Small and medium fabrication shops weld frames, brackets and tanks in short runs, and can't find enough welders. They need a floor-mounted, six-axis robot arm for MIG/MAG welding that a dealer can set up in a day. It works inside fixtures and between frame members, where anything that hangs off the arm snags or burns. It should bring its own wire, so that the cell adds only the control cabinet, the welding power source and gas. It runs two shifts a day indoors, among smoke, dust and spatter. If the power fails it must hold still, and a knock on the torch must stop it.

We make robots and sell them through welding dealers. This is a middle-priced product: cost matters, but a shop pays for steady seams. We have a general machine shop with gear cutting, sheet-metal work, printing, painting and assembly. Our suppliers offer castings of every kind, forgings, extrusions, mouldings, heat treatment and catalogue drives.

| Need | Target or limit |
|---|---|
| Volume | 400 a year |
| Payload at the tool flange | 6 kg |
| Reach, waist axis to wrist centre | 1.5 m |
| Waist swing | at least ±150° |
| Waist and shoulder speed | at least 130°/s |
| Torch roll | at least ±300°, 350°/s |
| Repeatability at the wire's tip | ±0.1 mm |
| Mass with welding gear | at most 230 kg |
| Supply | 220 V, 4.6 kVA |
| Enclosure | IP40 |
| Welding current | 350 A at 60 % duty |
| Torch cable | 26 mm thick, with a 28 mm end joint |
| Wire | 15 kg spool, 300 mm across (ISO 544) |
| Floor pattern of our range | four 20 mm holes on a 350 mm square; 10 mm dowels at (145, 196) and (-145, -196) from the centre |

The designer's answer:

**1. What each joint must hold**

The worst static case is the arm stretched out level. I assume the payload's centre is 100 mm ahead of the flange and 70 mm off its axis, and I use estimated link masses.

- Shoulder (J2): (20 × 0.3 + 24 × 0.6 + 14 × 0.95 + 5.5 × 1.47 + 6 × 1.62) × 9.81 ≈ 505 N m.
- Elbow (J3): (14 × 0.36 + 5.5 × 0.87 + 6 × 1.02) × 9.81 ≈ 155 N m.
- Wrist bend (J5): (5.5 × 0.1 + 6 × 0.26) × 9.81 ≈ 21 N m. With the wrist bent square, forearm roll (J4) sees the same.
- Torch roll (J6): 6 × 0.07 × 9.81 ≈ 4 N m.
- The waist (J1) lifts nothing, but it must swing about 82 kg m² at full reach.

**2. The torch cable runs through the arm**

A cable slung over the forearm is cheaper and leaves the wrist solid, but its loop catches on fixtures. So the feeder sits behind the elbow, on the forearm's axis, and the cable runs straight through J4, under the forearm's bridge and through the wrist.

This sets the bore of J4. A 35 mm guide tube with a 32 mm bore carries the cable. The wrist motors' leads, up to 6.5 mm thick, lie round it: 35 + 2 × 6.5 = 48 mm. A fixed sleeve with a 50 mm bore encloses them. With its wall and 1 mm of running clearance it needs a 55 mm bore, which a large-bore size 32 strain wave unit gives.

The wrist's bore is 32 mm, so the 28 mm end joint passes with 2 mm all round. A rotary joint at the torch keeps J4 and J6 from wringing the cable.

**3. Torch roll: gears before the reducer**

A roll motor on the wrist would be 112 mm long beside a 136 mm barrel, where the work is. Both wrist motors therefore lie in the forearm's bridge and drive belts along its cheeks. The roll drive turns the corner through mitre gears, then a 25-tooth pinion and a 69-tooth hollow wheel.

The gears have about 35 minutes of play, and the wire's tip stands 66 mm off the roll axis. With the gears after the reducer, that play is 0.67 mm at the tip, which fails the ±0.1 mm target. Ahead of a 30:1 strain wave unit it shrinks to about 0.02 mm. The price is that bending J5 also turns the roll train, so the controller must correct for it.

**4. Waist, shoulder and elbow**

These use cycloidal reducers, whose own bearings carry the next link. No separate joint bearings are needed.

At the waist, a motor on the axis would push the harness outside, into a loop that must follow the full swing. I stand the motor behind the shoulder instead. It drives a hollow reducer through a 24-tooth pinion and an 82-tooth wheel. Ten lines rise through a liner with a 45 mm bore.

A spring balancer at the shoulder would save torque but add a moving mass beside the work. The drive holds 505 N m without one.

| Joint | Motor | Total ratio | Needed, static | Rated / peak |
|---|---|---|---|---|
| J1 | 1.5 kW | 111 | – | 490 / 1,225 N m |
| J2 | 1.5 kW | 121 | 505 N m | 695 / 1,960 N m |
| J3 | 750 W | 126 | 155 N m | 240 / 612 N m |
| J4 | 200 W | 108 | 21 N m | 43 / 96 N m |
| J5 | 100 W | 89 | 21 N m | 22 / 56 N m |
| J6 | 100 W | 75 | 4 N m | 11 / 30 N m |

J1 reaches full speed in 82 × 2.84 / 1,225 ≈ 0.2 s. Every motor has a spring-applied brake to hold the arm when power fails. J2's must hold 505 / 121 ≈ 4.2 N m at the motor; the brakes' ratings have yet to be checked.

**5. The spool stays on the turret**

On the elbow, the 16 kg of wire and spool would add 16 × 0.6 × 9.81 ≈ 94 N m to J2 and leave about 96 N m in hand. On the turret it adds nothing there, and the wire crosses to the feeder in a loose conduit, whose loop needs free room behind the arm. Between frame members it can snag, so before release the conduit must be clipped along the lower arm, as the welding cable is, with slack only for J2 and J3. Clips alone won't do: one beside the welding cable's lowest, about 177 mm from the shoulder's axis, moves by 2 × 177 × sin 85° ≈ 350 mm over J2's 170°. The conduit's way from the spool to that clip, its length and its tightest bend have to be worked out over the full range of J2 and J3. The feeder takes its wire from behind, so a bow stays there and still needs free room; the drag that this puts on the wire is to be tested.

**6. Iron below, aluminium above**

Base and turret are cast iron and ductile iron: the shoulder never lifts them. Lower arm, elbow housing, forearm and wrist body are aluminium A356. In iron, roughly 10 kg of forearm castings would gain 16 kg and cost J2 another 150 N m.

The lower arm is a box with 8 mm walls in the middle. They thicken to 12 mm at both ends, where open scoops let the screws reach the reducers and weaken the section.

**7. Running into the end**

J1 to J3 each have a cast lug under a U-shaped polyurethane buffer. It meets lugs on the other link 1.5° beyond the range. At J1, full speed brings ½ × 82 × 2.84² ≈ 330 J. The buffer takes an estimated 130 J and the arm's own spring takes the rest, at about 47 kN on the lug. The buffer is renewed after a crash, and the lower arm and reducer are inspected. J2's and J3's stops still need the same sum.

**8. Cables, hoses and the torch**

- Power and signal sockets at the rear of the base differ in size, so their plugs can't be crossed.
- The harness is clamped at both ends of its twist, once in the base and once over the turret.
- The welding cable is 95 mm²: 350 / 95 = 3.7 A/mm². An 8 mm gas hose rises through the waist with it.
- Plugged leads go on from eight sockets in the elbow's cover, so the harness comes off without opening a motor.
- The torch's sprung mount opens a contact in the stop circuit when it is knocked.
- A lithium cell keeps the encoders' counts. It is changed from outside.

**Making, at 400 a year**

- *Links and side covers:* sand castings. Dies for shapes this large and cored would not be repaid, and weldments would have to be stress relieved before boring. They need about 1.5° of draft and generally 3 mm of stock on machined faces. Both seats of the fork are bored in one holding.
- *Shafts, trunnion, flange, waist tube, liners:* turned. Seal lands are hardened and ground. The guide tube is sawn and welded to its flange.
- *Waist and roll gears:* hobbed in case-hardening steel.
- *Plates and brackets:* laser cut, and bent where needed. Motor plates have slots to tension the belts.
- *Buffers:* milled TPU. *Belt guard:* PA12 powder print.
- *Bought:* motors, reducers, belts, small pulleys, mitre gears, bearings, seals, connectors, feeder, spool holder and torch.

**Assembly and service**

1. Build the turret with its waist reducer and motor; screw it to the base from below; fit the cable tube and liner.
2. Fit the shoulder drive, then the lower arm through its scoop.
3. Hang the elbow with its two motors.
4. Build the forearm and wrist on the bench: bend reducer, trunnion with bevel shaft, pinion, roll reducer, flange, motors, belts, covers, J4 reducer. Screw it to the elbow.
5. Fit the J4 pulley, belt, cover, sleeve and guide tube; lay and clamp the harness.
6. Grease, then zero: pins at J1 to J3, a gauge at J4 to J6.
7. Fit the torch, thread its cable from behind, and add feeder and spool.

Each wrist belt is reached by taking off one side cover. For the J4 belt, the feeder, torch cable, guide tube, sleeve and elbow cover must come off.

**Check against the brief**

| Target | Verdict |
|---|---|
| 400 a year | processes suit it; not costed |
| 6 kg | met at rest on rated torque by J2 to J4 and J6, with the centre 100 mm ahead of the flange and 70 mm off its axis; not shown for J5, which has only about 1 N m spare on estimated masses: if the wrist's weight and the torch cable's stiffness use that up, it needs a larger drive |
| 1.5 m reach | met: 170 + 600 + 775 = 1,545 mm |
| Swing ±150° | met: ±165°, of which J1's longer buffer may take up to 15° at each end |
| 130°/s | met by calculation: waist 163, shoulder 149°/s |
| Roll ±300°, 350°/s | met by calculation: ±360°, 398°/s, with the motor at 4,940 of 5,000 rpm |
| ±0.1 mm | to be tested |
| 230 kg | met on the estimate of 196 kg; to be weighed |
| 220 V, 4.6 kVA | motors total 4.15 kW; all at rated load, efficiency times power factor would have to be 0.90, so the draw over the hardest cycle must be worked out, then tested |
| IP40 | missed as drawn: a 1 mm wire gets in beside the lines at the waist liner's open mouth, which needs a boot up to the clamp, and the eight 8 mm drains in the base's floor lie open under the turret's rim and need mesh finer than 1 mm; the rest is to be tested; gear rooms and the forearm's motor room are sealed |
| 350 A at 60 % | to be tested: torch and cable joint are rated for 350 A, but their duty and heating are not proven |
| Torch cable | met for fit: 32 mm bores; its life in the wrist's ±110° bend is to be tested, once its radius there (70 / tan 55° ≈ 49 mm if it stays centred) is checked against the maker's minimum |
| Spool | met: holder fits the 52 mm bore, and the cover is 366 mm inside |
| Nothing that snags between frame members | missed: the wire's conduit hangs in a loose loop behind the arm and needs its clips; the welding cable stands off at shoulder and elbow, where its slack must be worked out and kept close |
| Floor pattern | met: four 20 mm holes on a 350 mm square, 10 mm dowels at (145, 196) and (-145, -196) |
| Two shifts | life to be tested, with smoke, dust and spatter on seals and outer cables |
| Hold without power, stop on a knock | brakes and a break contact are fitted; to be tested |
| Set-up in a day | to be tested |

Trade-offs that I accept, and one that I don't:

- The 32 mm wrist bore leaves little room for a thicker torch cable.
- The reducers must be checked against their makers' drawings before the castings are released.
- An unbraked run into J1's stop at full reach can bend the lower arm. This one I don't accept, since a damaged arm can drop its load: before release J1 needs a buffer with a longer stroke, crash-tested to show that the arm stays below yield. So far that is missed: the force that the arm bears, and from it the buffer's stroke and stiffness, have to be worked out. The model still lacks this buffer, the wire conduit's clips along the lower arm, and the waist's boot and drain mesh.
- The turret's thick ring round the waist reducer is hard to feed, so the first castings are X-rayed.
- Links are held to their reducers by screw friction alone, so zeroing comes after tightening.

design.py (build123d, millimetres) builds the pieces and their assembly, and ends with product, the parts list, where each made piece names the folder of its shop programs. Its other words: bodies: what moves as one, the first standing still; joins: how the copies of a body hold; joints: a tree, each at 0 in the pose drawn; couples: gears, screws, belts and cables; cables: drawn only; order: each copy with the way it comes from, and how far; show: about six seconds of the product at work; stands: false if it is held, hung or bolted down; mounted: what a wall, door or bench holds; yearly: how many are made in a year; spec: the ratings, loads, sizes and flows of such a product; drives: what moves each axis; tools: tool points with their payload. Part 1 of 6:

FILE: design.py
import math
from dataclasses import dataclass
from functools import cache

from build123d import *


# ---------------------------------------------------------------- axes
# Each link is drawn in its own frame: x forward, y to the robot's left, z up.
J2_X, J2_Z = 170, 470  # shoulder, from the foot of the waist axis
ARM_LENGTH = 600  # shoulder to elbow
J4_Z = 195  # elbow to the forearm's axis
J5_X = 750  # elbow to the wrist centre
FLANGE_X = 150  # wrist centre to the tool flange
POSE = {"J1": -35, "J2": 4, "J3": 4, "J4": 44, "J5": 43, "J6": -90}
LIMITS = {"J1": (-165, 165), "J2": (-70, 100), "J3": (-80, 80), "J4": (-150, 150), "J5": (-110, 110), "J6": (-360, 360)}

BASE = Location()
TURRET = Rot(0, 0, POSE["J1"])
ARM = TURRET * Pos(J2_X, 0, J2_Z) * Rot(0, POSE["J2"], 0)
ELBOW = ARM * Pos(0, 0, ARM_LENGTH) * Rot(0, POSE["J3"], 0)
FOREARM = ELBOW * Pos(0, 0, J4_Z) * Rot(POSE["J4"], 0, 0)
WRIST = FOREARM * Pos(J5_X, 0, 0) * Rot(0, POSE["J5"], 0)
TOOL = WRIST * Pos(FLANGE_X, 0, 0) * Rot(POSE["J6"], 0, 0)

STOCK = 3  # left on cast faces that are machined
BLEND = 4  # where cast bosses meet
DRAFT = math.tan(math.radians(1.5))
CUT = Mode.SUBTRACT


# ---------------------------------------------------------------- drawing aids
def up(z, x=0, y=0):
    return Plane((x, y, z), (1, 0, 0), (0, 0, 1))


def down(z, x=0, y=0):
    return Plane((x, y, z), (1, 0, 0), (0, 0, -1))


def left(y, x=0, z=0):
    return Plane((x, y, z), (1, 0, 0), (0, 1, 0))


def right(y, x=0, z=0):
    return Plane((x, y, z), (1, 0, 0), (0, -1, 0))


def front(x, y=0, z=0):
    return Plane((x, y, z), (0, 1, 0), (1, 0, 0))


def rear(x, y=0, z=0):
    return Plane((x, y, z), (0, 1, 0), (-1, 0, 0))


def back_of(at):
    """The same plane, seen from its other side."""
    return Plane(at.origin, at.x_dir, -at.z_dir)


def flipped(points):
    """Points or pegs as they lie on back_of their plane."""
    return [(u, -v, *rest) for u, v, *rest in points[::-1]]


def polar(radius, angle):
    return radius * math.cos(math.radians(angle)), radius * math.sin(math.radians(angle))


def circle_of(diameter, count, first=0):
    return [polar(diameter / 2, first + 360 * k / count) for k in range(count)]


def tangents(pegs):
    """The straights of a cord laid anticlockwise round pegs (u, v, radius); a negative radius is a hollow."""
    runs = []
    for (u0, v0, r0), (u1, v1, r1) in zip(pegs, pegs[1:] + pegs[:1]):
        way = math.atan2(v1 - v0, u1 - u0) - math.acos((r0 - r1) / math.hypot(u1 - u0, v1 - v0))
        runs.append(((u0 + r0 * math.cos(way), v0 + r0 * math.sin(way)), (u1 + r1 * math.cos(way), v1 + r1 * math.sin(way))))
    return runs


def outline(pegs, at=Plane.XY):
    """That cord as a closed wire of straights and arcs."""
    runs, edges = tangents(pegs), []
    for (a, b), (c, _), peg in zip(runs, runs[1:] + runs[:1], pegs[1:] + pegs[:1]):
        edges.append(Edge.make_line(a, b))
        if peg[2]:
            edges.append(Edge.make_tangent_arc(b, Vector(b) - Vector(a), c))
    return Wire(edges).transform_shape(at.reverse_transform)


def on_straight(pegs, index, share):
    (u0, v0), (u1, v1) = tangents(pegs)[index]
    return u0 + (u1 - u0) * share, v0 + (v1 - v0) * share


def grown(pegs, by):
    return [(u, v, r + by if r else 0) for u, v, r in pegs]


def oblong(u0, u1, v0, v1, r):
    return [(u0 + r, v0 + r, r), (u1 - r, v0 + r, r), (u1 - r, v1 - r, r), (u0 + r, v1 - r, r)]


def grid(u, v, at=(0, 0)):
    return [(at[0] + a * u / 2, at[1] + b * v / 2) for a, b in ((-1, -1), (1, -1), (1, 1), (-1, 1))]


def corners(*points):
    """Pegs from anticlockwise corners (u, v) or (u, v, rounding)."""
    pegs = []
    for a, b, c in zip(points[-1:] + points[:-1], points, points[1:] + points[:1]):
        p, q, r = (Vector(a[:2]) - Vector(b[:2])).normalized(), (Vector(c[:2]) - Vector(b[:2])).normalized(), b[2] if len(b) > 2 else 0
        centre = Vector(b[:2]) + (p + q) * (r / abs(p.cross(q).Z) if r else 0)
        pegs.append((centre.X, centre.Y, math.copysign(r, q.cross(p).Z)))
    return pegs


def slab(pegs, at, height, mode=Mode.ADD):
    """An outline drawn on a plane and extruded."""
    extrude(Face(outline(pegs, at)), amount=height, dir=at.z_dir, mode=mode)


def tapered(at, *levels, mode=Mode.ADD):
    """A ruled loft through outlines (height, pegs) over a plane."""
    loft([Face(outline(pegs, at.offset(height))) for height, pegs in levels], ruled=True, mode=mode)


def pad(pegs, at, height, edge=0, mode=Mode.ADD):
    """A drafted pad; pegs are its outline at the top, and edge breaks that rim."""
    top = [(height - edge, pegs), (height - 0.3 * edge, grown(pegs, -0.3 * edge)), (height, grown(pegs, -edge))] if edge else [(height, pegs)]
    tapered(at, (0, grown(pegs, height * DRAFT)), *top, mode=mode)


def turned(at, *points, mode=Mode.ADD):
    """Corners (radius, height) or (radius, height, rounding), anticlockwise, revolved about the plane's normal."""
    revolve(Face(outline(corners(*points), Plane(at.origin, at.x_dir, -at.y_dir))), Axis(at.origin, at.z_dir), mode=mode)


def post(at, radius, height, foot=0, mode=Mode.ADD):
    """A drafted round boss; foot is the radius of its blend into the plane."""
    root = radius + height * DRAFT
    turned(at, (0, -1), *([(root + foot + 1, -1), (root + foot + 1, -0.3), (root, 0.3, foot)] if foot else [(root, -1)]), (radius, height, min(2, radius / 4)), (0, height), mode=mode)


def rod(at, diameter, start, end, mode=Mode.ADD):
    add(Solid.make_cylinder(diameter / 2, end - start, at.offset(start)), mode=mode)


def on(at, point):
    """The plane moved to one of its points."""
    return Plane(at.from_local_coords((*point, 0)), at.x_dir, at.z_dir)


def flowing(rows, count):
    """Rows at even steps of the first size, on curves that pass through the given ones and never overshoot them."""
    rates = [[(v - u) / (b[0] - a[0]) for u, v in zip(a, b)] for a, b in zip(rows, rows[1:])]
    slopes = [rates[0], *([2 * p * q / (p + q) if p * q > 0 else 0 for p, q in zip(a, b)] for a, b in zip(rates, rates[1:])), rates[-1]]
    out = []
    for i in range(count):
        s = rows[0][0] + (rows[-1][0] - rows[0][0]) * i / (count - 1)
        k = min(max(n for n, row in enumerate(rows) if row[0] <= s), len(rows) - 2)
        h = rows[k + 1][0] - rows[k][0]
        t = (s - rows[k][0]) / h
        out.append([(1 + 2 * t) * (1 - t) ** 2 * a + t * (1 - t) ** 2 * h * p + t * t * (3 - 2 * t) * b + t * t * (t - 1) * h * q for a, b, p, q in zip(rows[k], rows[k + 1], slopes[k], slopes[k + 1])])
    return out


def ridged(u0, u1, v0, v1, low, high):
    """A section that is parted along u = 0: its top and bottom fall away from there by the draft. low, high: corner radii."""
    fall = lambda u, r: (abs(u) - r) * DRAFT + 0.05
    return [(0, v0, 0), (u1 - low, v0 + low + fall(u1, low), low), (u1 - high, v1 - high - fall(u1, high), high),
            (0, v1, 0), (u0 + high, v1 - high - fall(u0, high), high), (u0 + low, v0 + low + fall(u0, low), low)]


# ---------------------------------------------------------------- machined features
# Each lies on a plane whose normal points out of the metal, toward the tool.
PITCH = {3: 0.5, 4: 0.7, 5: 0.8, 6: 1, 8: 1.25, 10: 1.5, 12: 1.75}
TAP_DRILL = {3: 2.5, 4: 3.3, 5: 4.2, 6: 5, 8: 6.8, 10: 8.5, 12: 10.2}
CLEARANCE = {3: 3.4, 4: 4.5, 5: 5.5, 6: 6.6, 8: 9, 10: 11, 12: 13.5}
HEAD = {3: 5.5, 4: 7, 5: 8.5, 6: 10, 8: 13, 10: 16}  # ISO 4762
KEY_AF = {3: 2.5, 4: 3, 5: 4, 6: 5, 8: 6, 10: 8}
POINT = 0.182  # height of a 140 degree drill point, in diameters
LEAD_IN = 0.6
EDGE_BREAK, BRUSHED_EDGE = 0.5, 0.3  # on cut edges that a hand meets: milled, or brushed by hand where no mill or tumbler reaches
SLIP, SNUG, TIGHT, PRESS = 0.04, 0.02, 0.01, 0.02  # off a pilot, off a shaft in a hub, the grip of a small bearing ring, and of a large one


def cutter(at, *points):
    return Solid.revolve(Face(outline(corners(*points), Plane(at.origin, at.x_dir, -at.y_dir))), 360, Axis(at.origin, at.z_dir))


@dataclass
class Facing:
    """Metal over the plane comes off within an outline; walled, if metal stands round it."""
    name: str
    at: Plane
    pegs: list
    above: float = STOCK + 3
    walled: bool = False

    def cutters(self):
        return [Solid.extrude(Face(outline(self.pegs, self.at)), self.at.z_dir * self.above)]


@dataclass
class EdgeBreak:
    """A chamfer round a face; pegs: its outline, or one peg for a circle, with a negative radius at a recess."""
    name: str
    at: Plane
    pegs: list

    def cutters(self):
        def rim(by, height):
            pegs, level = grown(self.pegs, by), self.at.offset(height)
            return outline(pegs, level) if len(pegs) > 1 else Wire.make_circle(abs(pegs[0][2]), on(level, pegs[0][:2]))

        over = 0.2
        low, high = -EDGE_BREAK - over, over
        bevel = Solid.make_loft([rim(over, low), rim(low, high)], ruled=True)
        recess = all(r < 0 for *_, r in self.pegs)
        return [bevel if recess else Solid.extrude(Face(rim(2 * over, low)), self.at.z_dir * (high - low)) - bevel]


@dataclass
class Seat:
    """A round recess with its floor on the plane. cored: the hole that the casting has. fit: it is finished to size, by the boring head where that reaches. mouth: the height of its lead-in."""
    name: str
    at: Plane
    d: float
    above: float
    cored: float = 0
    fit: bool = False
    mouth: float = 0

    def cutters(self):
        r = self.d / 2
        wall = [(r, self.mouth - LEAD_IN), (r + LEAD_IN + 0.2, self.mouth + 0.2), (0, self.mouth + 0.2)] if self.mouth else [(r, self.above), (0, self.above)]
        return [cutter(self.at, (0, 0), (r, 0), *wall)]


@dataclass
class Groove:
    """A ring groove below the plane; d is its middle."""
    name: str
    at: Plane
    d: float
    width: float
    depth: float

    def cutters(self):
        r0, r1 = (self.d - self.width) / 2, (self.d + self.width) / 2
        return [cutter(self.at, (r0, -self.depth), (r1, -self.depth), (r1, 0), (r0, 0))]


@dataclass
class Spots:
    """Spot faces or counterbores, with their floors on the plane."""
    name: str
    at: Plane
    points: list
    d: float
    above: float

    def cutters(self):
        return [Solid.make_cylinder(self.d / 2, self.above, on(self.at, p)) for p in self.points]


@dataclass
class Holes:
    """Drilled from the plane. thread: the depth that is tapped, d being the thread's size. above: metal that may stand over the plane. sunk: the depth of a plain hole's countersink."""
    name: str
    at: Plane
    points: list
    d: float
    depth: float
    thread: float = 0
    reamed: bool = False
    above: float = 0
    sunk: float = 0

    @property
    def drill(self):
        return TAP_DRILL[self.d] if self.thread else self.d

    def cutters(self):
        r, top = self.drill / 2, self.above + 0.1
        wall = [(r, -self.thread), (self.d / 2, -self.thread), (self.d / 2, top)] if self.thread else [(r, top)]
        if self.sunk:
            wall = [(r, -self.sunk), (r + self.sunk + top, top)]
        return [cutter(on(self.at, p), (0, -self.depth - POINT * self.drill), (r, -self.depth), *wall, (0, top)) for p in self.points]


def tapped(name, at, points, size, thread, above=0):
    return Holes(name, at, points, size, thread + math.ceil(2.5 * PITCH[size]), thread, above=above)


def machine(features):
    add([solid for feature in features for solid in feature.cutters()], mode=CUT)


@dataclass
class Bolts:
    """A pattern of screws. at: the face that is tapped, in the frame of link, its normal toward the heads; grip: what they clamp."""
    link: Location
    at: Plane
    points: list
    size: int
    length: float
    grip: float
    standard: str = "ISO4762"

    @property
    def heads(self):
        return self.at.offset(self.grip)

    @property
    def thread(self):
        return math.ceil(self.length - self.grip + 2 * PITCH[self.size])

    def tapped(self, name, thread=None):
        return tapped(name, self.at, self.points, self.size, thread or self.thread)

    def passing(self, name, extra=1):
        return Holes(name, self.heads, self.points, CLEARANCE[self.size], self.grip + extra)

    def passing_from_below(self, name, extra=STOCK + 3):
        return Holes(name, back_of(self.at), flipped(self.points), CLEARANCE[self.size], self.grip + extra)

    def spots(self, name, d, above):
        return Spots(name, self.heads, self.points, d, above)


# ---------------------------------------------------------------- catalogue sizes of the drives
@dataclass(frozen=True)
class Servo:
    """A housed AC servo motor: flange face on z = 0, shaft along +z, sockets toward +x."""
    frame: float
    pilot: float
    pilot_h: float
    pcd: float
    screw: int
    flange: float
    stator: float
    brake: float
    encoder: float
    shaft: float
    shaft_l: float
    key: float
    plugs: tuple  # threads of its power plug and of its smaller encoder plug
    lead: int = -1  # the way that straight plugs point along the axis

    @property
    def holes(self):
        return circle_of(self.pcd, 4, 45)

    @property
    def sockets(self):
        """Planes of the faces that take the power plug and the encoder plug."""
        side, brake = self.frame / 2, -self.stator - self.brake / 2
        if self.plugs[0] >= ANGLED_PLUG:
            return [Plane((side + 12, 0, z), (0, 1, 0), (1, 0, 0)) for z in (-0.32 * self.stator, brake)]
        return [Plane((side + size / 2 + 1.3, y * self.frame / 6, z), (1, 0, 0), (0, 0, self.lead)) for size, y, z in zip(self.plugs, (1, -1), (-self.stator * (2 + self.lead) / 4, brake))]


ANGLED_PLUG = 20  # plugs from this size up are angled
MOTOR_130 = Servo(130, 110, 5, 145, 8, 14, 140, 52, 28, 22, 55, 6, (28, 20))  # 1.5 kW, 7.2 N m
MOTOR_80 = Servo(80, 70, 3, 90, 6, 10, 112, 66, 26, 19, 35, 6, (17, 8))  # 750 W, 2.39 N m
MOTOR_60 = Servo(60, 50, 3, 70, 4, 7, 60, 30, 18, 14, 30, 0, (12, 8), 1)  # 200 W, 0.64 N m
MOTOR_40 = Servo(40, 30, 2.5, 46, 3, 5, 62, 32, 18, 8, 25, 0, (12, 8))  # 100 W, 0.32 N m
SHAFT_FLAT, KEY_HEIGHT = 0.5, 2.5


@dataclass(frozen=True)
class Cycloidal:
    """An RV reducer: output face on z = 0, body toward +z."""
    output: float
    output_pcd: float
    output_count: int
    output_screw: int
    nose: float
    flange: float
    pilot: float
    pcd: float
    count: int
    screw: int
    case_z: tuple
    flange_z: tuple
    length: float
    bore: float

    @property
    def case_holes(self):
        return circle_of(self.pcd, self.count, 180 / self.count)

    @property
    def output_holes(self):
        return circle_of(self.output_pcd, self.output_count)

    @property
    def flange_t(self):
        return self.flange_z[1] - self.flange_z[0]

    @property
    def o_ring(self):
        """The bore of the O-ring on the case's pilot, and the middle of its groove."""
        return round(self.pilot - 2 * O_RING_DEPTH), self.flange_z[1] + 10


RV_50C = Cycloidal(140, 112, 10, 10, 176, 222, 182, 204, 8, 8, (8, 60), (16, 32), 64, 58)
RV_80E = Cycloidal(160, 130, 12, 10, 188, 222, 190, 206, 16, 8, (8, 66), (24, 42), 76, 26)
RV_25N = Cycloidal(94, 72, 10, 8, 112, 133, 113, 123, 16, 5, (7, 54), (16, 28), 62, 20)
J1_REDUCTION, J2_REDUCTION, J3_REDUCTION, J4_REDUCTION, J5_REDUCTION, J6_REDUCTION = 32.54, 121, 126, 50, 80, 30
PILOT = 4  # how deep a reducer's output enters its link

# Large-bore strain wave unit, size 32: its wave generator of 80 lies in a pitch circle of 81.3, and its bore is 55
SW32_RING, SW32_RING_T, SW32_PCD, SW32_PILOT = 146, 16, 134, 110
SW32_BODY, SW32_L, SW32_BODY_PCD = 118, 40, 102
SW32_INPUT, SW32_INPUT_L, SW32_INPUT_PCD, SW32_GENERATOR, SW32_BORE = 70, 64, 63, 80, 55
# Strain wave unit, size 17
SW17_FLANGE, SW17_FLANGE_T, SW17_PCD, SW17_BODY, SW17_BODY_L = 79, 6, 71, 63, 25
SW17_OUTPUT, SW17_L, SW17_OUTPUT_PCD, SW17_SPIGOT, SW17_SHAFT = 44, 29, 25, 12, 8
# Large-bore strain wave unit, size 25: 128 across, 53 long, with a bore of 41 and a wave generator of 61 in a pitch circle of 63.5; its lengths count from the face of its flange
SW25_FLANGE, SW25_FLANGE_T, SW25_PCD, SW25_PILOT, SW25_PILOT_L, SW25_NOSE, SW25_NOSE_Z = 128, 10, 118, 104, 17, 108, 26
SW25_OUTPUT, SW25_OUTPUT_Z, SW25_OUTPUT_PCD, SW25_OUTPUT_BORE = 96, 28, 88, 42
SW25_INPUT, SW25_INPUT_Z, SW25_INPUT_PCD, SW25_SPIGOT, SW25_SPIGOT_L, SW25_GENERATOR, SW25_BORE = 58, -19, 51, 45, 6, 61, 41

# HTD 5M belts, 9 wide, and their pulleys
BELT_PITCH, BELT_W, BELT_BACK, BELT_LAND, BELT_TOOTH = 5, 9, 1.1, 0.57, 2
BELT_TOOTH_W, BELT_ROOT_R = 3.05, 0.43
GROOVE_DEPTH, GROOVE_R, GROOVE_FLARE, GROOVE_TIP_R = 2.2, 1.6, 6, 0.48  # a round floor, flanks that open by 6 degrees, and rounded tips
PULLEY_FACE, PULLEY_FLANGE, PULLEY_HUB_L = 11, 1.2, 7
PULLEY_HALF = PULLEY_FLANGE + PULLEY_FACE / 2


def pitch_radius(teeth):
    return teeth * BELT_PITCH / (2 * math.pi)


@dataclass(frozen=True)
class Belt:
    motor: int
    driven: int
    teeth: int

    @property
    def centres(self):
        r1, r2, c = pitch_radius(self.driven), pitch_radius(self.motor), 100
        for _ in range(20):
            a = math.asin((r1 - r2) / c)
            c = (self.teeth * BELT_PITCH - r1 * (math.pi + 2 * a) - r2 * (math.pi - 2 * a)) / (2 * math.cos(a))
        return c

    @property
    def slant(self):
        return math.asin((pitch_radius(self.driven) - pitch_radius(self.motor)) / self.centres)

    @property
    def phases(self):
        """Angles from the line of centres at which a groove of the driven and of the motor's pulley takes a tooth."""
        top, run = 90 - math.degrees(self.slant), self.centres * math.cos(self.slant)
        return top, top + 360 * run / (BELT_PITCH * self.motor)


J4_BELT, J5_BELT, J6_BELT = Belt(24, 52, 100), Belt(18, 20, 190), Belt(20, 18, 160)

# Gears
J1_MODULE, J1_PINION_TEETH, J1_WHEEL_TEETH, J1_BACKLASH = 2, 24, 82, 0.08
J6_MODULE, J6_PINION_TEETH, J6_WHEEL_TEETH, J6_BACKLASH = 1, 25, 69, 0.05
MITRE_MODULE, MITRE_TEETH, MITRE_FACE, MITRE_BACK, MITRE_HUB, MITRE_BORE = 1.25, 18, 5, 21, 18, 8
J1_CENTRES = J1_MODULE * (J1_PINION_TEETH + J1_WHEEL_TEETH) / 2
J6_CENTRES = J6_MODULE * (J6_PINION_TEETH + J6_WHEEL_TEETH) / 2

# Bearings and seals: bore, outside, width
BEARING_6812, BEARING_6900, BEARING_6001 = (60, 78, 10), (10, 22, 6), (12, 28, 8)
TUBE_SEAL, HUB_SEAL, BEVEL_SEAL = (55, 68, 8), (40, 52, 5), (10, 19, 7)
SEAL_RAMPS = {55: (1.85, 4), 40: (1.6, 4), 10: (0.8, 1.5)}  # depth and length of the lead-in of DIN 3760, by the shaft's size
O_RING_CORD, O_RING_GROOVE, O_RING_DEPTH = 2, 3, 1.5
O_RING_130, O_RING_80 = 117, 74  # bores, at the motors
O_RING_HUB1, O_RING_HUB2, O_RING_HUB3 = O_RING_80, 98, 54  # inside the reducers' output screws
SEAL_GRIP = 0.2  # a seal's rubber rim is so much over its seat

# End stops of axes 1 to 3: a cast lug under a U-shaped polyurethane buffer runs between two cast lugs of the other link.
# The screw only keeps the buffer on. After a crash the buffer is renewed, and the lower arm and the reducer are inspected.
STOP_LUG, STOP_LUG_R, STOP_FLARE = 30, 3, 20  # across its tip, its corners, and its foot beyond each flank
J2_LUG_W, J3_LUG_W = 40, 30  # along the joint's axis
BUFFER_W, BUFFER_T, BUFFER_LEG, BUFFER_BACK, BUFFER_SQUEEZE = 20, 14, 18, 6, 0.2
STOP_HALF, STOP_BUSH_D, STOP_COLLAR_D, STOP_GRIP = STOP_LUG / 2 + BUFFER_T, 10, 18, 8
OVERRUN = 1.5  # degrees from the end of an axis's range to its stop
# At the zero of axes 1 to 3 one pin goes through both links, beside the stop's screw; at that of axes 4 to 6 two holes stand in line for a gauge with two pins
ZERO_PIN, ZERO_OFFSET, GAUGE_PIN = 5, 9, 4


def stop_bolt(link, seat):
    """seat: the lug's tip, with x along the joint's axis."""
    return Bolts(link, seat, [(0, 0)], 6, 20, STOP_GRIP)


def stop_lug(at, tip, width):
    """The lug that wears the buffer stands out along the plane's x."""
    neck, half = tip - BUFFER_LEG - 1, STOP_LUG / 2
    flank = [(tip, half, STOP_LUG_R), (neck, half, 3), (neck - STOP_FLARE, half + STOP_FLARE), (neck - 2 * STOP_FLARE, half + STOP_FLARE)]
    slab(corners(*flipped(flank), *flank), at, width)


def stop_sector(at, radii, height, limit, span):
    """The lug that the buffer meets: it runs on for span degrees from where the buffer's middle then stands, and its face lies flat on the buffer."""
    way = math.copysign(1, limit)
    contact = Plane(at.location * Rot(0, 0, limit + way * OVERRUN))
    with BuildPart() as sector:
        section = corners((radii[0], 0), (radii[1], 0, 6), (radii[1], height, 3), (radii[0], height, 2))
        revolve(Face(outline(section, Plane(at.origin, contact.x_dir, -contact.y_dir))), Axis(at.origin, at.z_dir * way), span)
        slab(corners(*grid(3 * radii[1], 2 * STOP_HALF)), contact.offset(-1), height + 2, CUT)
    return sector.part


def zero_hole(at, point, d, depth, above=0):
    return Holes("zero pin", at, [point], d, depth, reamed=True, above=above)


def o_ring_groove(at, bore):
    return Groove("O-ring groove", at, bore + O_RING_CORD, O_RING_GROOVE, O_RING_DEPTH)


# ---------------------------------------------------------------- base
FOOT, FOOT_T = 440, 20
ANCHORS, ANCHOR_D = grid(350, 350), 20  # the series' pattern
ANCHOR_SEAT, ANCHOR_SEAT_D = up(FOOT_T - 1.5), 38
DOWELS, DOWEL_D = [(145, 196), (-145, -196)], 10
DRUM_R, DRUM_TOP, DRUM_WALL = 205, 202, 6
FLOOR_Z0, FLOOR_Z1, FLOOR_HUB_R, FLOOR_HUB_Z = 121, 128, 80, 118  # the floor that carries the waist reducer
RIB_Z, RIB_T, RIB_COUNT = 80, 7, 8  # under it, from a skirt round the hub to the drum
J1_OUTPUT_Z = 134
BOX_X, BOX_HALF, BOX_TOP, BOX_RIM, BOX_WALL = -326, 85, 230, 13, 6  # connector box
BOX_STEP_X, BOX_STEP_Z = -256, 184  # where it ducks under the turret
BOX_FACE = oblong(-BOX_HALF, BOX_HALF, FOOT_T, BOX_TOP, 8)
BOX_MOUTH = oblong(BOX_RIM - BOX_HALF, BOX_HALF - BOX_RIM, FOOT_T + BOX_RIM, BOX_TOP - BOX_RIM, 10)
J1_STOP_R, J1_STOP_Z, J1_LUG_TOP, J1_ZERO = 229, 195, 206, (-222, ZERO_OFFSET)
TUBE_D, TUBE_BORE, TUBE_FLANGE, TUBE_FLANGE_T, TUBE_TOP = TUBE_SEAL[0], 49, 95, 5, 254
SUMP_D, SUMP_DEPTH, GREASE_DRAIN, GREASE_DRAIN_D = 70, 3, (0, -32), 5  # old grease leaves under the waist reducer, through the tube's flange
EARTH_WASHER_T, EARTH_LUG_T = 0.6, 1
PLATE_T = 5

J1_OUTPUT_BOLTS = Bolts(BASE, down(J1_OUTPUT_Z), RV_50C.output_holes, 10, 30, J1_OUTPUT_Z - FLOOR_HUB_Z)
TUBE_BOLTS = Bolts(BASE, down(FLOOR_HUB_Z), circle_of(87, 4, 45), 4, 12, TUBE_FLANGE_T)
PLATE_BOLTS = Bolts(BASE, rear(BOX_X), flipped([(side * (BOX_HALF - BOX_RIM / 2), z) for side in (-1, 1) for z in (38, 96, 154, 212)]), 5, 12, PLATE_T)
J1_STOP = stop_bolt(BASE, Plane((-J1_STOP_R - (J1_LUG_TOP - J1_STOP_Z) * DRAFT, 0, J1_STOP_Z), (DRAFT, 0, 1), (-1, 0, DRAFT)))


def earth_bolt(link, seat):
    """An earth lug on a toothed washer; its seat is masked, and stays bare"""
    return Bolts(link, seat, [(0, 0)], 5, 8, EARTH_WASHER_T + EARTH_LUG_T)


BASE_EARTH = earth_bolt(BASE, rear(-DRUM_R - 5, 36, 140))

BASE_CUTS = [
    Facing("foot", down(0), oblong(-FOOT / 2 - 3, FOOT / 2 + 3, -FOOT / 2 - 3, FOOT / 2 + 3, 36)),
    Facing("gate", down(FOOT_T + 0.5), oblong(FOOT / 2 - 0.5, FOOT / 2 + 30, -48, 48, 9), FOOT_T + 1, walled=True),
    Seat("screw face under the floor", down(FLOOR_HUB_Z), 2 * FLOOR_HUB_R - 20, STOCK + 1, cored=TUBE_D - 6),
    o_ring_groove(down(FLOOR_HUB_Z), O_RING_HUB1),
    TUBE_BOLTS.tapped("tube flange"),
    Holes("anchors", down(0), ANCHORS, ANCHOR_D, FOOT_T + 1),
    Holes("dowels", down(0), flipped(DOWELS), DOWEL_D, FOOT_T + 2, reamed=True),
    Facing("hub", up(J1_OUTPUT_Z + PILOT), oblong(-90, 90, -90, 90, 60)),
    Seat("reducer pilot", up(J1_OUTPUT_Z), RV_50C.output, PILOT, cored=TUBE_D - 6, fit=True, mouth=PILOT),
    Seat("tube bore", up(FLOOR_HUB_Z - 1), TUBE_D + 0.2, J1_OUTPUT_Z - FLOOR_HUB_Z + 1, cored=TUBE_D - 6),
    Seat("grease sump", up(J1_OUTPUT_Z - SUMP_DEPTH), SUMP_D, SUMP_DEPTH, cored=TUBE_D - 6),
    Holes("grease drain", up(J1_OUTPUT_Z - SUMP_DEPTH), [GREASE_DRAIN], GREASE_DRAIN_D, J1_OUTPUT_Z - FLOOR_HUB_Z),
    o_ring_groove(up(J1_OUTPUT_Z), O_RING_HUB1),
    J1_OUTPUT_BOLTS.passing_from_below("reducer screws", 1),
    Spots("anchor washers", ANCHOR_SEAT, ANCHORS, ANCHOR_SEAT_D, 2.5),
    *[EdgeBreak("anchor washer's seat", up(FOOT_T), [(*anchor, -ANCHOR_SEAT_D / 2)]) for anchor in ANCHORS],
    *[EdgeBreak("anchor hole", ANCHOR_SEAT, [(*anchor, -ANCHOR_D / 2)]) for anchor in ANCHORS],
    zero_hole(up(J1_LUG_TOP), J1_ZERO, ZERO_PIN, 10),
]
DRAINS = Holes("drains", up(FLOOR_Z1), circle_of(340, RIB_COUNT), 8, FLOOR_Z1 - FLOOR_Z0 + 1)
STOP_ACCESS = Holes("way to the buffer's screw", rear(BOX_STEP_X - BOX_WALL, 0, J1_STOP_Z + 1), [(0, 0)], 12, BOX_WALL + 2)
BASE_JIG_HOLES = [DRAINS, PLATE_BOLTS.tapped("connector plate"), STOP_ACCESS, J1_STOP.tapped("buffer"), BASE_EARTH.tapped("earth", 8)]


@cache
def base_body():
    with BuildPart() as base:
        pad(oblong(-FOOT / 2, FOOT / 2, -FOOT / 2, FOOT / 2, 36), down(FOOT_T), FOOT_T + STOCK)
        turned(up(0), (0, FOOT_T - 1), (DRUM_R + 13, FOOT_T - 1), (DRUM_R + 13, FOOT_T + 1), (DRUM_R + 4.5, FOOT_T + 2, 7), (DRUM_R, DRUM_TOP, 3), (0, DRUM_TOP))
        pad(oblong(BOX_X - 4, BOX_STEP_X, -BOX_HALF, BOX_HALF, 4), up(FOOT_T), BOX_TOP - FOOT_T)
        slab(grown(BOX_FACE, 12), front(BOX_X - 12), 12, CUT)
        pad(oblong(BOX_STEP_X - 9, -150, 3 - BOX_HALF, BOX_HALF - 3, 4), up(FOOT_T), BOX_STEP_Z - FOOT_T, 3)
        pad(oblong(-J1_STOP_R, 4 - DRUM_R, -STOP_LUG / 2, STOP_LUG / 2, STOP_LUG_R), up(BOX_STEP_Z - 1), J1_LUG_TOP - BOX_STEP_Z + 1)  # waist stop
        inner = DRUM_R - DRUM_WALL
        turned(up(0), (0, J1_OUTPUT_Z + PILOT + STOCK), (FLOOR_HUB_R, J1_OUTPUT_Z + PILOT + STOCK, 2), (FLOOR_HUB_R + 1, FLOOR_Z1, 5), (inner - 2, FLOOR_Z1, 8), (inner, DRUM_TOP + 1), (0, DRUM_TOP + 1), mode=CUT)
        pad(oblong(-DRUM_R - 2, 14 - DRUM_R, -STOP_LUG, STOP_LUG, 5), up(FLOOR_Z1 - 1), J1_LUG_TOP - FLOOR_Z1 + 0.5, 2)  # buttress behind the stop
        add(base_hollow(), mode=CUT)
    return base.part


@cache
def base_hollow():
    """Under the floor, between the ribs"""
    inner = DRUM_R - DRUM_WALL
    with BuildPart() as hollow:
        turned(up(0), (0, -STOCK - 1), (inner + 4.5, -STOCK - 1), (inner, FLOOR_Z0, 8), (FLOOR_HUB_R + 2, FLOOR_Z0, 3), (FLOOR_HUB_R + 1, RIB_Z - 2, 2), (FLOOR_HUB_R - 6, RIB_Z - 2, 2),
               (FLOOR_HUB_R - 7, FLOOR_HUB_Z - STOCK, 2), (0, FLOOR_HUB_Z - STOCK))
        for k in range(RIB_COUNT):
            pad(oblong(FLOOR_HUB_R - 3, inner + 8, -RIB_T / 2, RIB_T / 2, 2.5), down(FLOOR_Z0 + 1).rotated((0, 0, 360 * (k + 0.5) / RIB_COUNT)), FLOOR_Z0 + 1 - RIB_Z, 2, mode=CUT)
    return hollow.part


@cache
def base_rooms():
    with BuildPart() as rooms:
        slab(BOX_MOUTH, front(BOX_X - 12), 30)
        slab(grown(BOX_MOUTH, BOX_RIM - BOX_WALL), front(BOX_X + 15), BOX_STEP_X - BOX_WALL - BOX_X - 15)
        slab(oblong(-76, 76, FOOT_T + BOX_WALL + 1, BOX_STEP_Z - 16, 12), front(BOX_STEP_X - 10), -DRUM_R - 5 - BOX_STEP_X + 10)
        slab(oblong(-60, 60, FOOT_T + BOX_RIM, FLOOR_Z0 - 9, 10), front(-DRUM_R - 20), 50)  # cable way into the drum
        rod(up(0), TUBE_D - 6, FLOOR_HUB_Z - 10, J1_OUTPUT_Z + 14)
    return rooms.part


def make_base():
    with BuildPart() as base:
        add(base_body())
        add(base_rooms(), mode=CUT)
        machine(BASE_CUTS + BASE_JIG_HOLES)
    return base.part


# ---------------------------------------------------------------- turret
DISC_R, DISC_Z0, DISC_WEB_Z, DISC_Z1 = 246, 206, 224, 230
DECK_R, DECK_Z = 112, 256  # roof of the gear room
J1_CASE_Z = J1_OUTPUT_Z + RV_50C.flange_z[1]
J1_BEARING_Z, J1_SEAL_Z = 229, 249
J1_MOTOR_ANGLE, J1_MOTOR_Z = 125, 272
J1_MOTOR = Plane((*polar(J1_CENTRES, J1_MOTOR_ANGLE), J1_MOTOR_Z), (*polar(1, J1_MOTOR_ANGLE), 0), (0, 0, 1))
SPOOL_PAD, SPOOL_PAD_R, PAD_Z = (74, 178), 44, 272
CLAMP_PAD = oblong(-20, 78, -208, -96, 8)
BOSS_R, BOSS_Y0, BOSS_Y1 = 122, -85, 22  # shoulder boss
J2_OUTPUT_Y = -90
J2_CASE_Y = J2_OUTPUT_Y + RV_80E.flange_z[1]
J2_MOTOR = left(BOSS_Y1, J2_X, J2_Z)
PEDESTAL = [(DISC_Z1 - 1, oblong(84, 224, -88, 62, 8)), (400, oblong(92, 266, -70, 19, 8))]
PEDESTAL_POCKET = [(x, corners((y0, z0, 6), (y1, z0, 6), (y2, z1, 6), (-66, z1, 6))) for x, y0, y1, y2, z0, z1 in ((100, -74, 44, 23, 258, 350), (126, -78, 50, 24, 238, 346), (225, -78, 50, 22, 236, 355))]
HAUNCH_ANGLES, HAUNCH_T, HAUNCH_REACH = (22, 338), 10, 205  # the two ribs under the pedestal deepen into haunches, down to the foot of the reducer's ring
GUSSET = corners((0, DISC_Z1 - 1), (150, DISC_Z1 - 1), (130, 290, 30), (124, 386, 6), (100, 386, 6), (50, 345, 30), (0, 345))
J2_STOP_R, J2_STOP_Y, J2_ZERO = 132, -99, (121, ZERO_OFFSET)
J1_LUG_Z, J1_LUG_X, J1_LUG_GAP = 188, (212, 240), 14

J1_CASE_BOLTS = Bolts(TURRET, down(J1_CASE_Z), RV_50C.case_holes, 8, 30, RV_50C.flange_t)
J1_MOTOR_BOLTS = Bolts(TURRET, J1_MOTOR, MOTOR_130.holes, 8, 25, MOTOR_130.flange)
J2_CASE_BOLTS = Bolts(TURRET, right(J2_CASE_Y, J2_X, J2_Z), RV_80E.case_holes, 8, 30, RV_80E.flange_t)
J2_MOTOR_BOLTS = Bolts(TURRET, J2_MOTOR, MOTOR_130.holes, 8, 25, MOTOR_130.flange)
BRACKET_T = 10
BRACKET_BOLTS = Bolts(TURRET, up(PAD_Z, *SPOOL_PAD), grid(44, 44), 8, 25, BRACKET_T)
CLIP_T, HOLDER_T = 3, 6
# The conduit leaves its holder leaning forward and outward, so that it passes inside the rear edge of the lower arm's scoop with the arm right back
HOLDER = up(PAD_Z, 30, -158).rotated((0, 0, -30))
HOLDER_BOLTS = Bolts(TURRET, HOLDER, grid(36, 58), 5, 12, HOLDER_T)
TURRET_CLIP_Z = 246  # the welding cable's clip, on the outer wall of the holder's pad
TURRET_CLIP_BOLT = Bolts(TURRET, Plane((20, CLAMP_PAD[0][1] - CLAMP_PAD[0][2] - (PAD_Z - TURRET_CLIP_Z) * DRAFT, TURRET_CLIP_Z), (1, 0, 0), (0, -1, DRAFT)), [(0, 0)], 5, 10, CLIP_T)
# The harness is gripped at both ends of its twist, each time by a clamp of DIN 3015-1, group 5, round a rubber insert with a bore for each line
CLAMP_L, CLAMP_HALF_H, CLAMP_W, CLAMP_BORE, CLAMP_SCREWS, CLAMP_GRIP = 71, 29, 30, 42, [(-26, 0), (26, 0)], 44
STAY_T, STAY_KNEE, STAY_PAD_Z, TURRET_CLAMP_Z = 5, 10, 264, 294
TURRET_STAY = up(STAY_PAD_Z, *polar(CLAMP_HALF_H + STAY_KNEE, J1_MOTOR_ANGLE + 90)).rotated((0, 0, J1_MOTOR_ANGLE + 180))  # its y points to the waist's axis
STAY_PAD = oblong(-24, 24, -29, -5, 8)
TURRET_STAY_BOLTS = Bolts(TURRET, TURRET_STAY, [(-14, -17), (14, -17)], 6, 12, STAY_T)
J1_NIPPLE, J1_VENT, J2_NIPPLE = up(DECK_Z - 1, -58, -67), up(DECK_Z - 1, -24, -70), left(BOSS_Y1, J2_X - 84, J2_Z)
TURRET_EARTH = earth_bolt(TURRET, up(PAD_Z, -6, -112))
FIXTURE_HOLES = Holes("fixture holes", down(DISC_WEB_Z), flipped([polar(216, angle) for angle in (36, 96, 160, 215, 315)]), 8, DISC_Z1 - DISC_WEB_Z + 1)

TURRET_CUTS = [
    Facing("waist reducer face", down(J1_CASE_Z), oblong(-118, 118, -118, 118, 100)),
    Facing("gate", down(DISC_Z1 + 0.5), oblong(-DISC_R - 28, 2 - DISC_R, -44, 44, 9), DISC_Z1 - DISC_Z0 + 1, walled=True),
    Seat("waist reducer pilot", down(J1_OUTPUT_Z + RV_50C.case_z[1] + 2), RV_50C.pilot, 30, cored=RV_50C.pilot - 6, fit=True, mouth=30),
    Seat("bearing boss", down(J1_BEARING_Z), 100, STOCK + 1, cored=50),
    Seat("centre gear bearing", down(J1_BEARING_Z + BEARING_6812[2]), BEARING_6812[1] - PRESS, BEARING_6812[2], cored=50, fit=True, mouth=BEARING_6812[2]),
    Seat("relief over the inner ring", down(J1_BEARING_Z + BEARING_6812[2] + 2), 71, 2, cored=50),
    Seat("tube seal", down(J1_SEAL_Z), TUBE_SEAL[1], TUBE_SEAL[2], cored=50, fit=True, mouth=TUBE_SEAL[2]),
    Seat("tube way", down(DECK_Z + 1), TUBE_D + 5, DECK_Z + 1 - J1_SEAL_Z, cored=50),
    J1_CASE_BOLTS.tapped("waist reducer"),
    FIXTURE_HOLES,
    Facing("waist motor face", J1_MOTOR, oblong(-70, 70, -70, 70, 16)),
    Facing("clamp stay pad", TURRET_STAY, grown(STAY_PAD, 3), STOCK + 1),
    Facing("spool bracket pad", up(PAD_Z, *SPOOL_PAD), oblong(-47, 47, -47, 47, 40)),
    Seat("waist motor pilot", J1_MOTOR.offset(-7), MOTOR_130.pilot, 7, cored=100, fit=True, mouth=7),
    o_ring_groove(J1_MOTOR, O_RING_130),
    J1_MOTOR_BOLTS.tapped("waist motor"),
    BRACKET_BOLTS.tapped("spool bracket"),
    HOLDER_BOLTS.tapped("conduit holder", 11),
    TURRET_STAY_BOLTS.tapped("clamp stay"),
    TURRET_EARTH.tapped("earth"),
    zero_hole(up(DISC_Z1), J1_ZERO, ZERO_PIN, 22),
    EdgeBreak("zero pin's hole", up(DISC_Z1), [(*J1_ZERO, -ZERO_PIN / 2)]),
    Spots("nipple seat", J1_NIPPLE, [(0, 0)], 12, 2),
    tapped("grease way", J1_NIPPLE, [(0, 0)], 6, 11),
    Spots("vent seat", J1_VENT, [(0, 0)], 12, 2),
    tapped("vent", J1_VENT, [(0, 0)], 8, 11),
    Seat("shoulder reducer recess", J2_CASE_BOLTS.at, RV_80E.flange + 2, J2_CASE_Y - BOSS_Y0 + 1, cored=RV_80E.pilot - 6),
    Seat("shoulder reducer pilot", J2_CASE_BOLTS.at.offset(-27), RV_80E.pilot, 27, cored=RV_80E.pilot - 6, fit=True, mouth=27),
    J2_CASE_BOLTS.tapped("shoulder reducer"),
    zero_hole(right(BOSS_Y0, J2_X, J2_Z), J2_ZERO, ZERO_PIN, 12),
    Facing("shoulder motor face", J2_MOTOR, oblong(-67, 67, -67, 67, 10), STOCK + 1, walled=True),
    Seat("shoulder motor pilot, in line with the reducer's", back_of(J2_MOTOR.offset(1)), MOTOR_130.pilot, 16, cored=MOTOR_130.pilot - 6, fit=True),
    Seat("shoulder motor pilot", J2_MOTOR.offset(-8), MOTOR_130.pilot, 8, cored=MOTOR_130.pilot, mouth=8),
    o_ring_groove(J2_MOTOR, O_RING_130),
    J2_MOTOR_BOLTS.tapped("shoulder motor"),
    Spots("nipple seat", J2_NIPPLE, [(0, 0)], 12, STOCK + 1),
    tapped("grease way", J2_NIPPLE, [(0, 0)], 6, 17),
]
FIXTURE_MOUTHS = Holes("fixture holes' mouths", up(DISC_Z1), flipped(FIXTURE_HOLES.points), FIXTURE_HOLES.d, DISC_Z1 - DISC_WEB_Z, sunk=EDGE_BREAK)
TURRET_JIG_HOLES = [TURRET_CLIP_BOLT.tapped("cable clip"), FIXTURE_MOUTHS]


@cache
def turret_body():
    with BuildPart() as turret:
        hub = RV_50C.flange / 2 + 2
        turned(up(0), (0, J1_CASE_Z - STOCK), (hub, J1_CASE_Z - STOCK), (hub + 1.5, DISC_WEB_Z, 8), (DISC_R - 9, DISC_WEB_Z, 5), (DISC_R - 8, DISC_Z0, 2), (DISC_R - 0.5, DISC_Z0, 4),
               (DISC_R, DISC_WEB_Z), (DISC_R - 0.2, DISC_Z1, 5), (DECK_R + 1, DISC_Z1, 8), (DECK_R, DECK_Z, 10), (0, DECK_Z))
        depth = DISC_WEB_Z + 1 - J1_CASE_Z
        root, toe = [oblong(hub - 20, reach, -HAUNCH_T / 2, HAUNCH_T / 2, 3) for reach in (HAUNCH_REACH, hub - 8)]
        for angle in HAUNCH_ANGLES:
            tapered(down(DISC_WEB_Z + 1).rotated((0, 0, angle)), (0, grown(root, depth * DRAFT)), (depth, toe))
            fillet(turret.edges(Select.NEW), BLEND)
        for angle in (*HAUNCH_ANGLES, 82, 172, 232, 292):  # ribs under the disc
            pad(oblong(hub - 5, DISC_R - 5, -3, 3, 2), down(DISC_WEB_Z + 1).rotated((0, 0, angle)), 15)
        slant = math.radians(180 - LIMITS["J1"][1] - OVERRUN)
        near, far = [(x, x * math.tan(slant) - STOP_HALF / math.cos(slant), 3) for x in J1_LUG_X]
        lug = corners((near[0], J1_LUG_GAP / 2, 3), (far[0], J1_LUG_GAP / 2, 3), far, near)
        for pegs in (lug, flipped(lug)):  # waist stop: two lugs and a web between them
            pad(pegs, down(DISC_WEB_Z + 1), DISC_WEB_Z + 1 - J1_LUG_Z, 2)
        pad(oblong(near[0] + 2, near[0] + 14, -J1_LUG_GAP, J1_LUG_GAP, 3), down(DISC_WEB_Z + 1), DISC_WEB_Z - J1_LUG_Z - 5)
        post(down(DISC_WEB_Z, *J1_ZERO), 8, 14)
        post(down(DISC_WEB_Z, *polar(J1_CENTRES, J1_MOTOR_ANGLE)), 56, 30)  # round the pinion
        pad(oblong(-66, 66, -66, 66, 16), J1_MOTOR.offset(DISC_Z1 - 1 - J1_MOTOR_Z), J1_MOTOR_Z + STOCK - DISC_Z1 + 1)
        fillet(turret.edges(Select.NEW), BLEND)
        pad(STAY_PAD, TURRET_STAY.offset(DECK_Z - 1 - STAY_PAD_Z), STAY_PAD_Z + STOCK - DECK_Z + 1)
        fillet(turret.edges(Select.NEW), BLEND)
        post(up(DISC_Z1, *SPOOL_PAD), SPOOL_PAD_R, PAD_Z + STOCK - DISC_Z1, 3)
        pad(oblong(-32, 32, -32, 32, 28), up(DISC_WEB_Z - 1, *SPOOL_PAD), PAD_Z - DISC_WEB_Z - 24, 3, mode=CUT)
        pad(CLAMP_PAD, up(DISC_Z1 - 1), PAD_Z - DISC_Z1 + 1, 4)
        fillet(turret.edges(Select.NEW), BLEND)
        pad(oblong(-11, 69, -194, -122, 6), up(DISC_WEB_Z - 1), PAD_Z - DISC_WEB_Z - 6, 3, mode=CUT)
        tapered(up(0), *PEDESTAL)
        fillet(turret.edges(Select.NEW), BLEND)
        loft([Face(outline(GUSSET, Plane((139 + side * 13.5, 0, 0), (0, 1, 0), (1, 0, side * DRAFT)))) for side in (-1, 1)])
        fillet(turret.edges(Select.NEW), BLEND)
        turned(left(0, J2_X, J2_Z), (0, BOSS_Y0), (BOSS_R - 1, BOSS_Y0, 3), (BOSS_R + 0.5, -30), (BOSS_R - 1, BOSS_Y1 + STOCK, 10), (0, BOSS_Y1 + STOCK))
        fillet(turret.edges(Select.NEW), BLEND)
        for limit in LIMITS["J2"]:  # shoulder stops
            add(stop_sector(right(BOSS_Y0 + 30, J2_X, J2_Z), (RV_80E.flange / 2 + 2.5, J2_STOP_R), BOSS_Y0 + 30 - J2_STOP_Y + BUFFER_W / 2, -limit, 34))
        rod(on(right(BOSS_Y0, J2_X, J2_Z), J2_ZERO), 14, -18, 0)
    return turret.part

@cache
def turret_rooms():
    with BuildPart() as rooms:
        gear_room, roof = RV_50C.pilot / 2 - STOCK, DECK_Z - 8
        turned(up(0), (0, J1_CASE_Z - 10), (gear_room, J1_CASE_Z - 10), (gear_room, 198), (gear_room + 14, 210, 8), (gear_room + 14, roof, 12), (47, roof, 5), (46, J1_BEARING_Z - STOCK, 2), (25, J1_BEARING_Z - STOCK), (25, DECK_Z + 8), (0, DECK_Z + 8))
        rod(J1_MOTOR, 100, 200 - J1_MOTOR_Z, 10)
        recess, pilot, motor = RV_80E.flange / 2 - 2, RV_80E.pilot / 2 - STOCK, MOTOR_130.pilot / 2 - STOCK
        turned(left(0, J2_X, J2_Z), (0, BOSS_Y0 - 30), (recess, BOSS_Y0 - 30), (recess, J2_CASE_Y - STOCK, 2), (pilot, J2_CASE_Y - STOCK), (pilot, -23), (recess + 4, -20, 6), (recess + 4, 8, 8), (motor, 8), (motor, BOSS_Y1 + 10), (0, BOSS_Y1 + 10))
        for point in J2_MOTOR_BOLTS.points:  # bosses keep the screws out of the grease
            post(on(right(8, J2_X, J2_Z), point), 9, 9, mode=CUT)
        tapered(front(0), *PEDESTAL_POCKET, (275, PEDESTAL_POCKET[-1][1]))
    return rooms.part


def make_turret():
    with BuildPart() as turret:
        add(turret_body())
        add(turret_rooms(), mode=CUT)
        machine(TURRET_CUTS + TURRET_JIG_HOLES)
    return turret.part


# ---------------------------------------------------------------- lower arm
ARM_INNER, ARM_INNER_R = -112, 12
ARM_WALL, ARM_END_WALL, ARM_MIDDLE = 8, 12, (220, 380)  # the wall thickens inward from the middle to both ends, where the scoops open the section
# z, half depth, outer side, rounding of the outer corners
ARM_ROWS = [(-10, 88, -230, 46), (40, 84, -230, 46), (110, 72, -228, 42), (220, 66, -219, 38), (380, 62, -206, 34), (520, 58, -198, 30), (600, 55, -194, 28)]
HUB2_R, HUB3_R, HUB_BLEND = 92, 56, 8
HUB_WALL = 11
HUB2_WELL, HUB3_WELL, WELL_DEPTH = 42, 24, 5  # grease wells in front of the reducers
J3_OUTPUT_Y = -64
HUB2_SEAT, HUB3_SEAT = -115, -80  # under the screw heads
SCOOP2 = corners((-260, -120), (-136, -120), (-150, 16, 90), (-180, 76, 40), (-260, 92))
SCOOP3 = corners((-260, 508), (-186, 536, 30), (-156, 574, 60), (-124, 690), (-260, 690))
J2_OUTPUT_BOLTS = Bolts(ARM, right(J2_OUTPUT_Y), RV_80E.output_holes, 10, 40, J2_OUTPUT_Y - HUB2_SEAT)
J3_OUTPUT_BOLTS = Bolts(ARM, right(J3_OUTPUT_Y, 0, ARM_LENGTH), RV_25N.output_holes, 8, 30, J3_OUTPUT_Y - HUB3_SEAT)
J3_STOP_R, J3_STOP_Y, J3_ZERO = 87, -80, (74, ZERO_OFFSET)
J2_STOP, J3_STOP = stop_bolt(ARM, front(J2_STOP_R, J2_STOP_Y, 0)), stop_bolt(ARM, front(J3_STOP_R, J3_STOP_Y, ARM_LENGTH))
ARM_LUGS = [(right(y + BUFFER_W / 2 + 1, 0, z), tip, width, pin) for y, z, tip, width, pin in ((J2_STOP_Y, 0, J2_STOP_R, J2_LUG_W, J2_ZERO), (J3_STOP_Y, ARM_LENGTH, J3_STOP_R, J3_LUG_W, J3_ZERO))]
HUB2_FLOOR, EARTH_POST_H = HUB2_SEAT + 12, 7
ARM_EARTH = earth_bolt(ARM, right(HUB2_FLOOR - EARTH_POST_H))
ARM_CLIP_BOLTS = Bolts(ARM, rear(-82), flipped([(-190, 150), (-180, 320), (-168, 490)]), 5, 12, CLIP_T)

ARM_CUTS = [
    Facing("shoulder hub", left(J2_OUTPUT_Y + PILOT), oblong(-96, 96, -96, 96, 80)),
    Facing("gate", left(-142), oblong(-32, 32, HUB2_R - 1.5, HUB2_R + 28, 9), 60, walled=True),
    Seat("shoulder pilot", left(J2_OUTPUT_Y), RV_80E.output, PILOT, cored=2 * HUB2_WELL, fit=True, mouth=PILOT),
    Facing("elbow hub", left(J3_OUTPUT_Y + PILOT, 0, ARM_LENGTH), oblong(-60, 60, -60, 60, 50)),
    Seat("elbow pilot", left(J3_OUTPUT_Y, 0, ARM_LENGTH), RV_25N.output, PILOT, cored=2 * HUB3_WELL, fit=True, mouth=PILOT),
    o_ring_groove(left(J2_OUTPUT_Y), O_RING_HUB2),
    o_ring_groove(left(J3_OUTPUT_Y, 0, ARM_LENGTH), O_RING_HUB3),
    J2_OUTPUT_BOLTS.spots("shoulder screw seats", 20, 8),
    J3_OUTPUT_BOLTS.spots("elbow screw seats", 16, 6),
]
GREASE_PORTS = [Holes("grease ports", left(y - WELL_DEPTH, 0, z), [(-x, 0), (x, 0)], 8, 20, 16) for y, z, x in ((J2_OUTPUT_Y, 0, 28), (J3_OUTPUT_Y, ARM_LENGTH, 15))]
ARM_JIG_HOLES = [
    J2_OUTPUT_BOLTS.passing_from_below("shoulder screws", 1),
    J3_OUTPUT_BOLTS.passing_from_below("elbow screws", 1),
    J2_STOP.tapped("shoulder stop"),
    J3_STOP.tapped("elbow stop"),
    ARM_CLIP_BOLTS.tapped("cable clips"),
    ARM_EARTH.tapped("earth", 8),
    *[zero_hole(side.offset(width), pin, ZERO_PIN, width + 2) for side, _, width, pin in ARM_LUGS],
]


def arm_loft(hollow=False, start=ARM_ROWS[0][0], end=ARM_ROWS[-1][0]):
    walled = [(z, *sizes, hollow * (ARM_WALL if z in ARM_MIDDLE else ARM_END_WALL)) for z, *sizes in ARM_ROWS]
    rows = [row for row in flowing(walled, 15) if start <= row[0] <= end]
    loft([Face(outline(ridged(wall - w, w - wall, y + wall, ARM_INNER - wall, r - wall, ARM_INNER_R / 2 if hollow else ARM_INNER_R), up(z))) for z, w, y, r, wall in rows])


@cache
def arm_body():
    with BuildPart() as arm:
        arm_loft()
        for z, radius, face, outer in ((0, HUB2_R, J2_OUTPUT_Y, -200), (ARM_LENGTH, HUB3_R, J3_OUTPUT_Y, -180)):
            turned(left(0, 0, z), (0, outer - 3), (radius, outer), (radius, face + PILOT + STOCK - 1), (0, face + PILOT + STOCK + 2))
            fillet(arm.edges(Select.NEW), HUB_BLEND)
        lug = oblong(-118, -72, 473, 509, 6)
        pad(lug, front(0), 56, 4)
        pad(flipped(lug), rear(0), 20, 4)
        for side, tip, width, _ in ARM_LUGS:
            stop_lug(side, tip, width)
        for point in ARM_CLIP_BOLTS.points:
            post(on(rear(-30), point), 10, -30 - ARM_CLIP_BOLTS.at.origin.X)
    return arm.part


@cache
def arm_rooms():
    with BuildPart() as rooms:
        arm_loft(hollow=True, start=30, end=560)
        slab(oblong(-38, 38, -184, ARM_INNER - ARM_END_WALL - 1, 8), up(ARM_LENGTH - 50), 30)
        turned(right(0), (0, -HUB2_FLOOR), (44, -HUB2_FLOOR, 6), (50, -HUB2_SEAT + 2, 4), (HUB2_R - HUB_WALL, -HUB2_SEAT + 2, 5), (HUB2_R - HUB_WALL, 200), (0, 200))
        post(right(HUB2_FLOOR), 8, EARTH_POST_H, mode=CUT)
        turned(right(0, 0, ARM_LENGTH), (0, -HUB3_SEAT + 2), (HUB3_R - HUB_WALL, -HUB3_SEAT + 2, 3), (HUB3_R - HUB_WALL, 184), (0, 184))
        for at, radius in ((left(J2_OUTPUT_Y), HUB2_WELL), (left(J3_OUTPUT_Y, 0, ARM_LENGTH), HUB3_WELL)):
            turned(at, (0, -WELL_DEPTH), (radius, -WELL_DEPTH, 2), (radius, 14), (0, 14))
        for scoop in (SCOOP2, SCOOP3):
            slab(scoop, front(-110), 220)
    return rooms.part


def make_lower_arm():
    with BuildPart() as arm:
        add(arm_body())
        add(arm_rooms(), mode=CUT)
        machine(ARM_CUTS + GREASE_PORTS + ARM_JIG_HOLES)
    return arm.part


# ---------------------------------------------------------------- elbow housing
EBOSS_R, EBOSS_Y0, EBOSS_Y1 = 77, -58, 62
J3_CASE_Y = J3_OUTPUT_Y + RV_25N.flange_z[1]
BARREL_R, ELBOW_BACK, ELBOW_FRONT, NECK_X = 84, -14, 70, 72
CHAMBER_FLOOR, CHAMBER_RIM, ELBOW_COVER_T = 22, 12, 6  # belt chamber
J4_MOTOR_Z = 142
J4_MOTOR_Y = math.sqrt(J4_BELT.centres ** 2 - (J4_Z - J4_MOTOR_Z) ** 2)
J4_BELT_X = -0.5
CHAMBER = [(-42, 122, 24), (190, 105, 10), (190, 168, 10), (0, J4_Z, 74)]
CHAMBER_SIDE = CHAMBER[1][0] + CHAMBER[1][2] + CHAMBER_RIM
MOTOR_BOX, MOTOR_BOX_X = oblong(96, 190, 89, 182, 12), 140
MOTOR_PLATE_T = 4
J4_PLATE, J4_PLATE_SCREWS = oblong(-52, 52, -32, 32, 8), grid(86, 44)
J3_MOTOR = left(EBOSS_Y1)
J4_MOTOR = rear(CHAMBER_FLOOR, J4_MOTOR_Y, J4_MOTOR_Z)
ELBOW_RIBS = [([(-16, -26, 5), (12, 64, 7)], 28, 90), ([(44, -32, 4), (126, 98, 4)], 56, 90), ([(-30, 70, 4), (66, 70, 4)], 28, 86), ([(-42, 40, 7), (-46, 130, 7)], 28, 66), ([(46, 40, 5), (46, 130, 5)], 28, 64)]
TOP_LUG_Z, TOP_LUGS = J4_Z + 100, [(30, 2), (30, 52)]

J3_CASE_BOLTS = Bolts(ELBOW, right(J3_CASE_Y), RV_25N.case_holes, 5, 22, RV_25N.flange_t)
J3_MOTOR_BOLTS = Bolts(ELBOW, J3_MOTOR, MOTOR_80.holes, 6, 20, MOTOR_80.flange)
J4_BODY_BOLTS = Bolts(ELBOW, rear(NECK_X - SW32_L, 0, J4_Z), circle_of(SW32_BODY_PCD, 8, 22.5), 5, 20, NECK_X - SW32_L - CHAMBER_FLOOR)
J4_PLATE_BOLTS = Bolts(ELBOW, J4_MOTOR, J4_PLATE_SCREWS, 4, 12, MOTOR_PLATE_T)
J4_MOTOR_BOLTS = Bolts(ELBOW, back_of(J4_MOTOR), MOTOR_60.holes, 4, 12, MOTOR_60.flange)
RIM_LINE = grown(CHAMBER, CHAMBER_RIM / 2)
ELBOW_COVER_BOLTS = Bolts(ELBOW, rear(ELBOW_BACK), flipped([on_straight(RIM_LINE, *at) for at in ((0, 0), (0, 0.3), (0, 0.62), (0, 0.97), (2, 0.05), (2, 0.55), (2, 1), (3, 0))]), 5, 16, ELBOW_COVER_T)
J3_NIPPLE = left(EBOSS_Y1, 0, -52)  # under the motor, a quarter turn from its sockets
ELBOW_BORE = 82  # round the forearm reducer's input
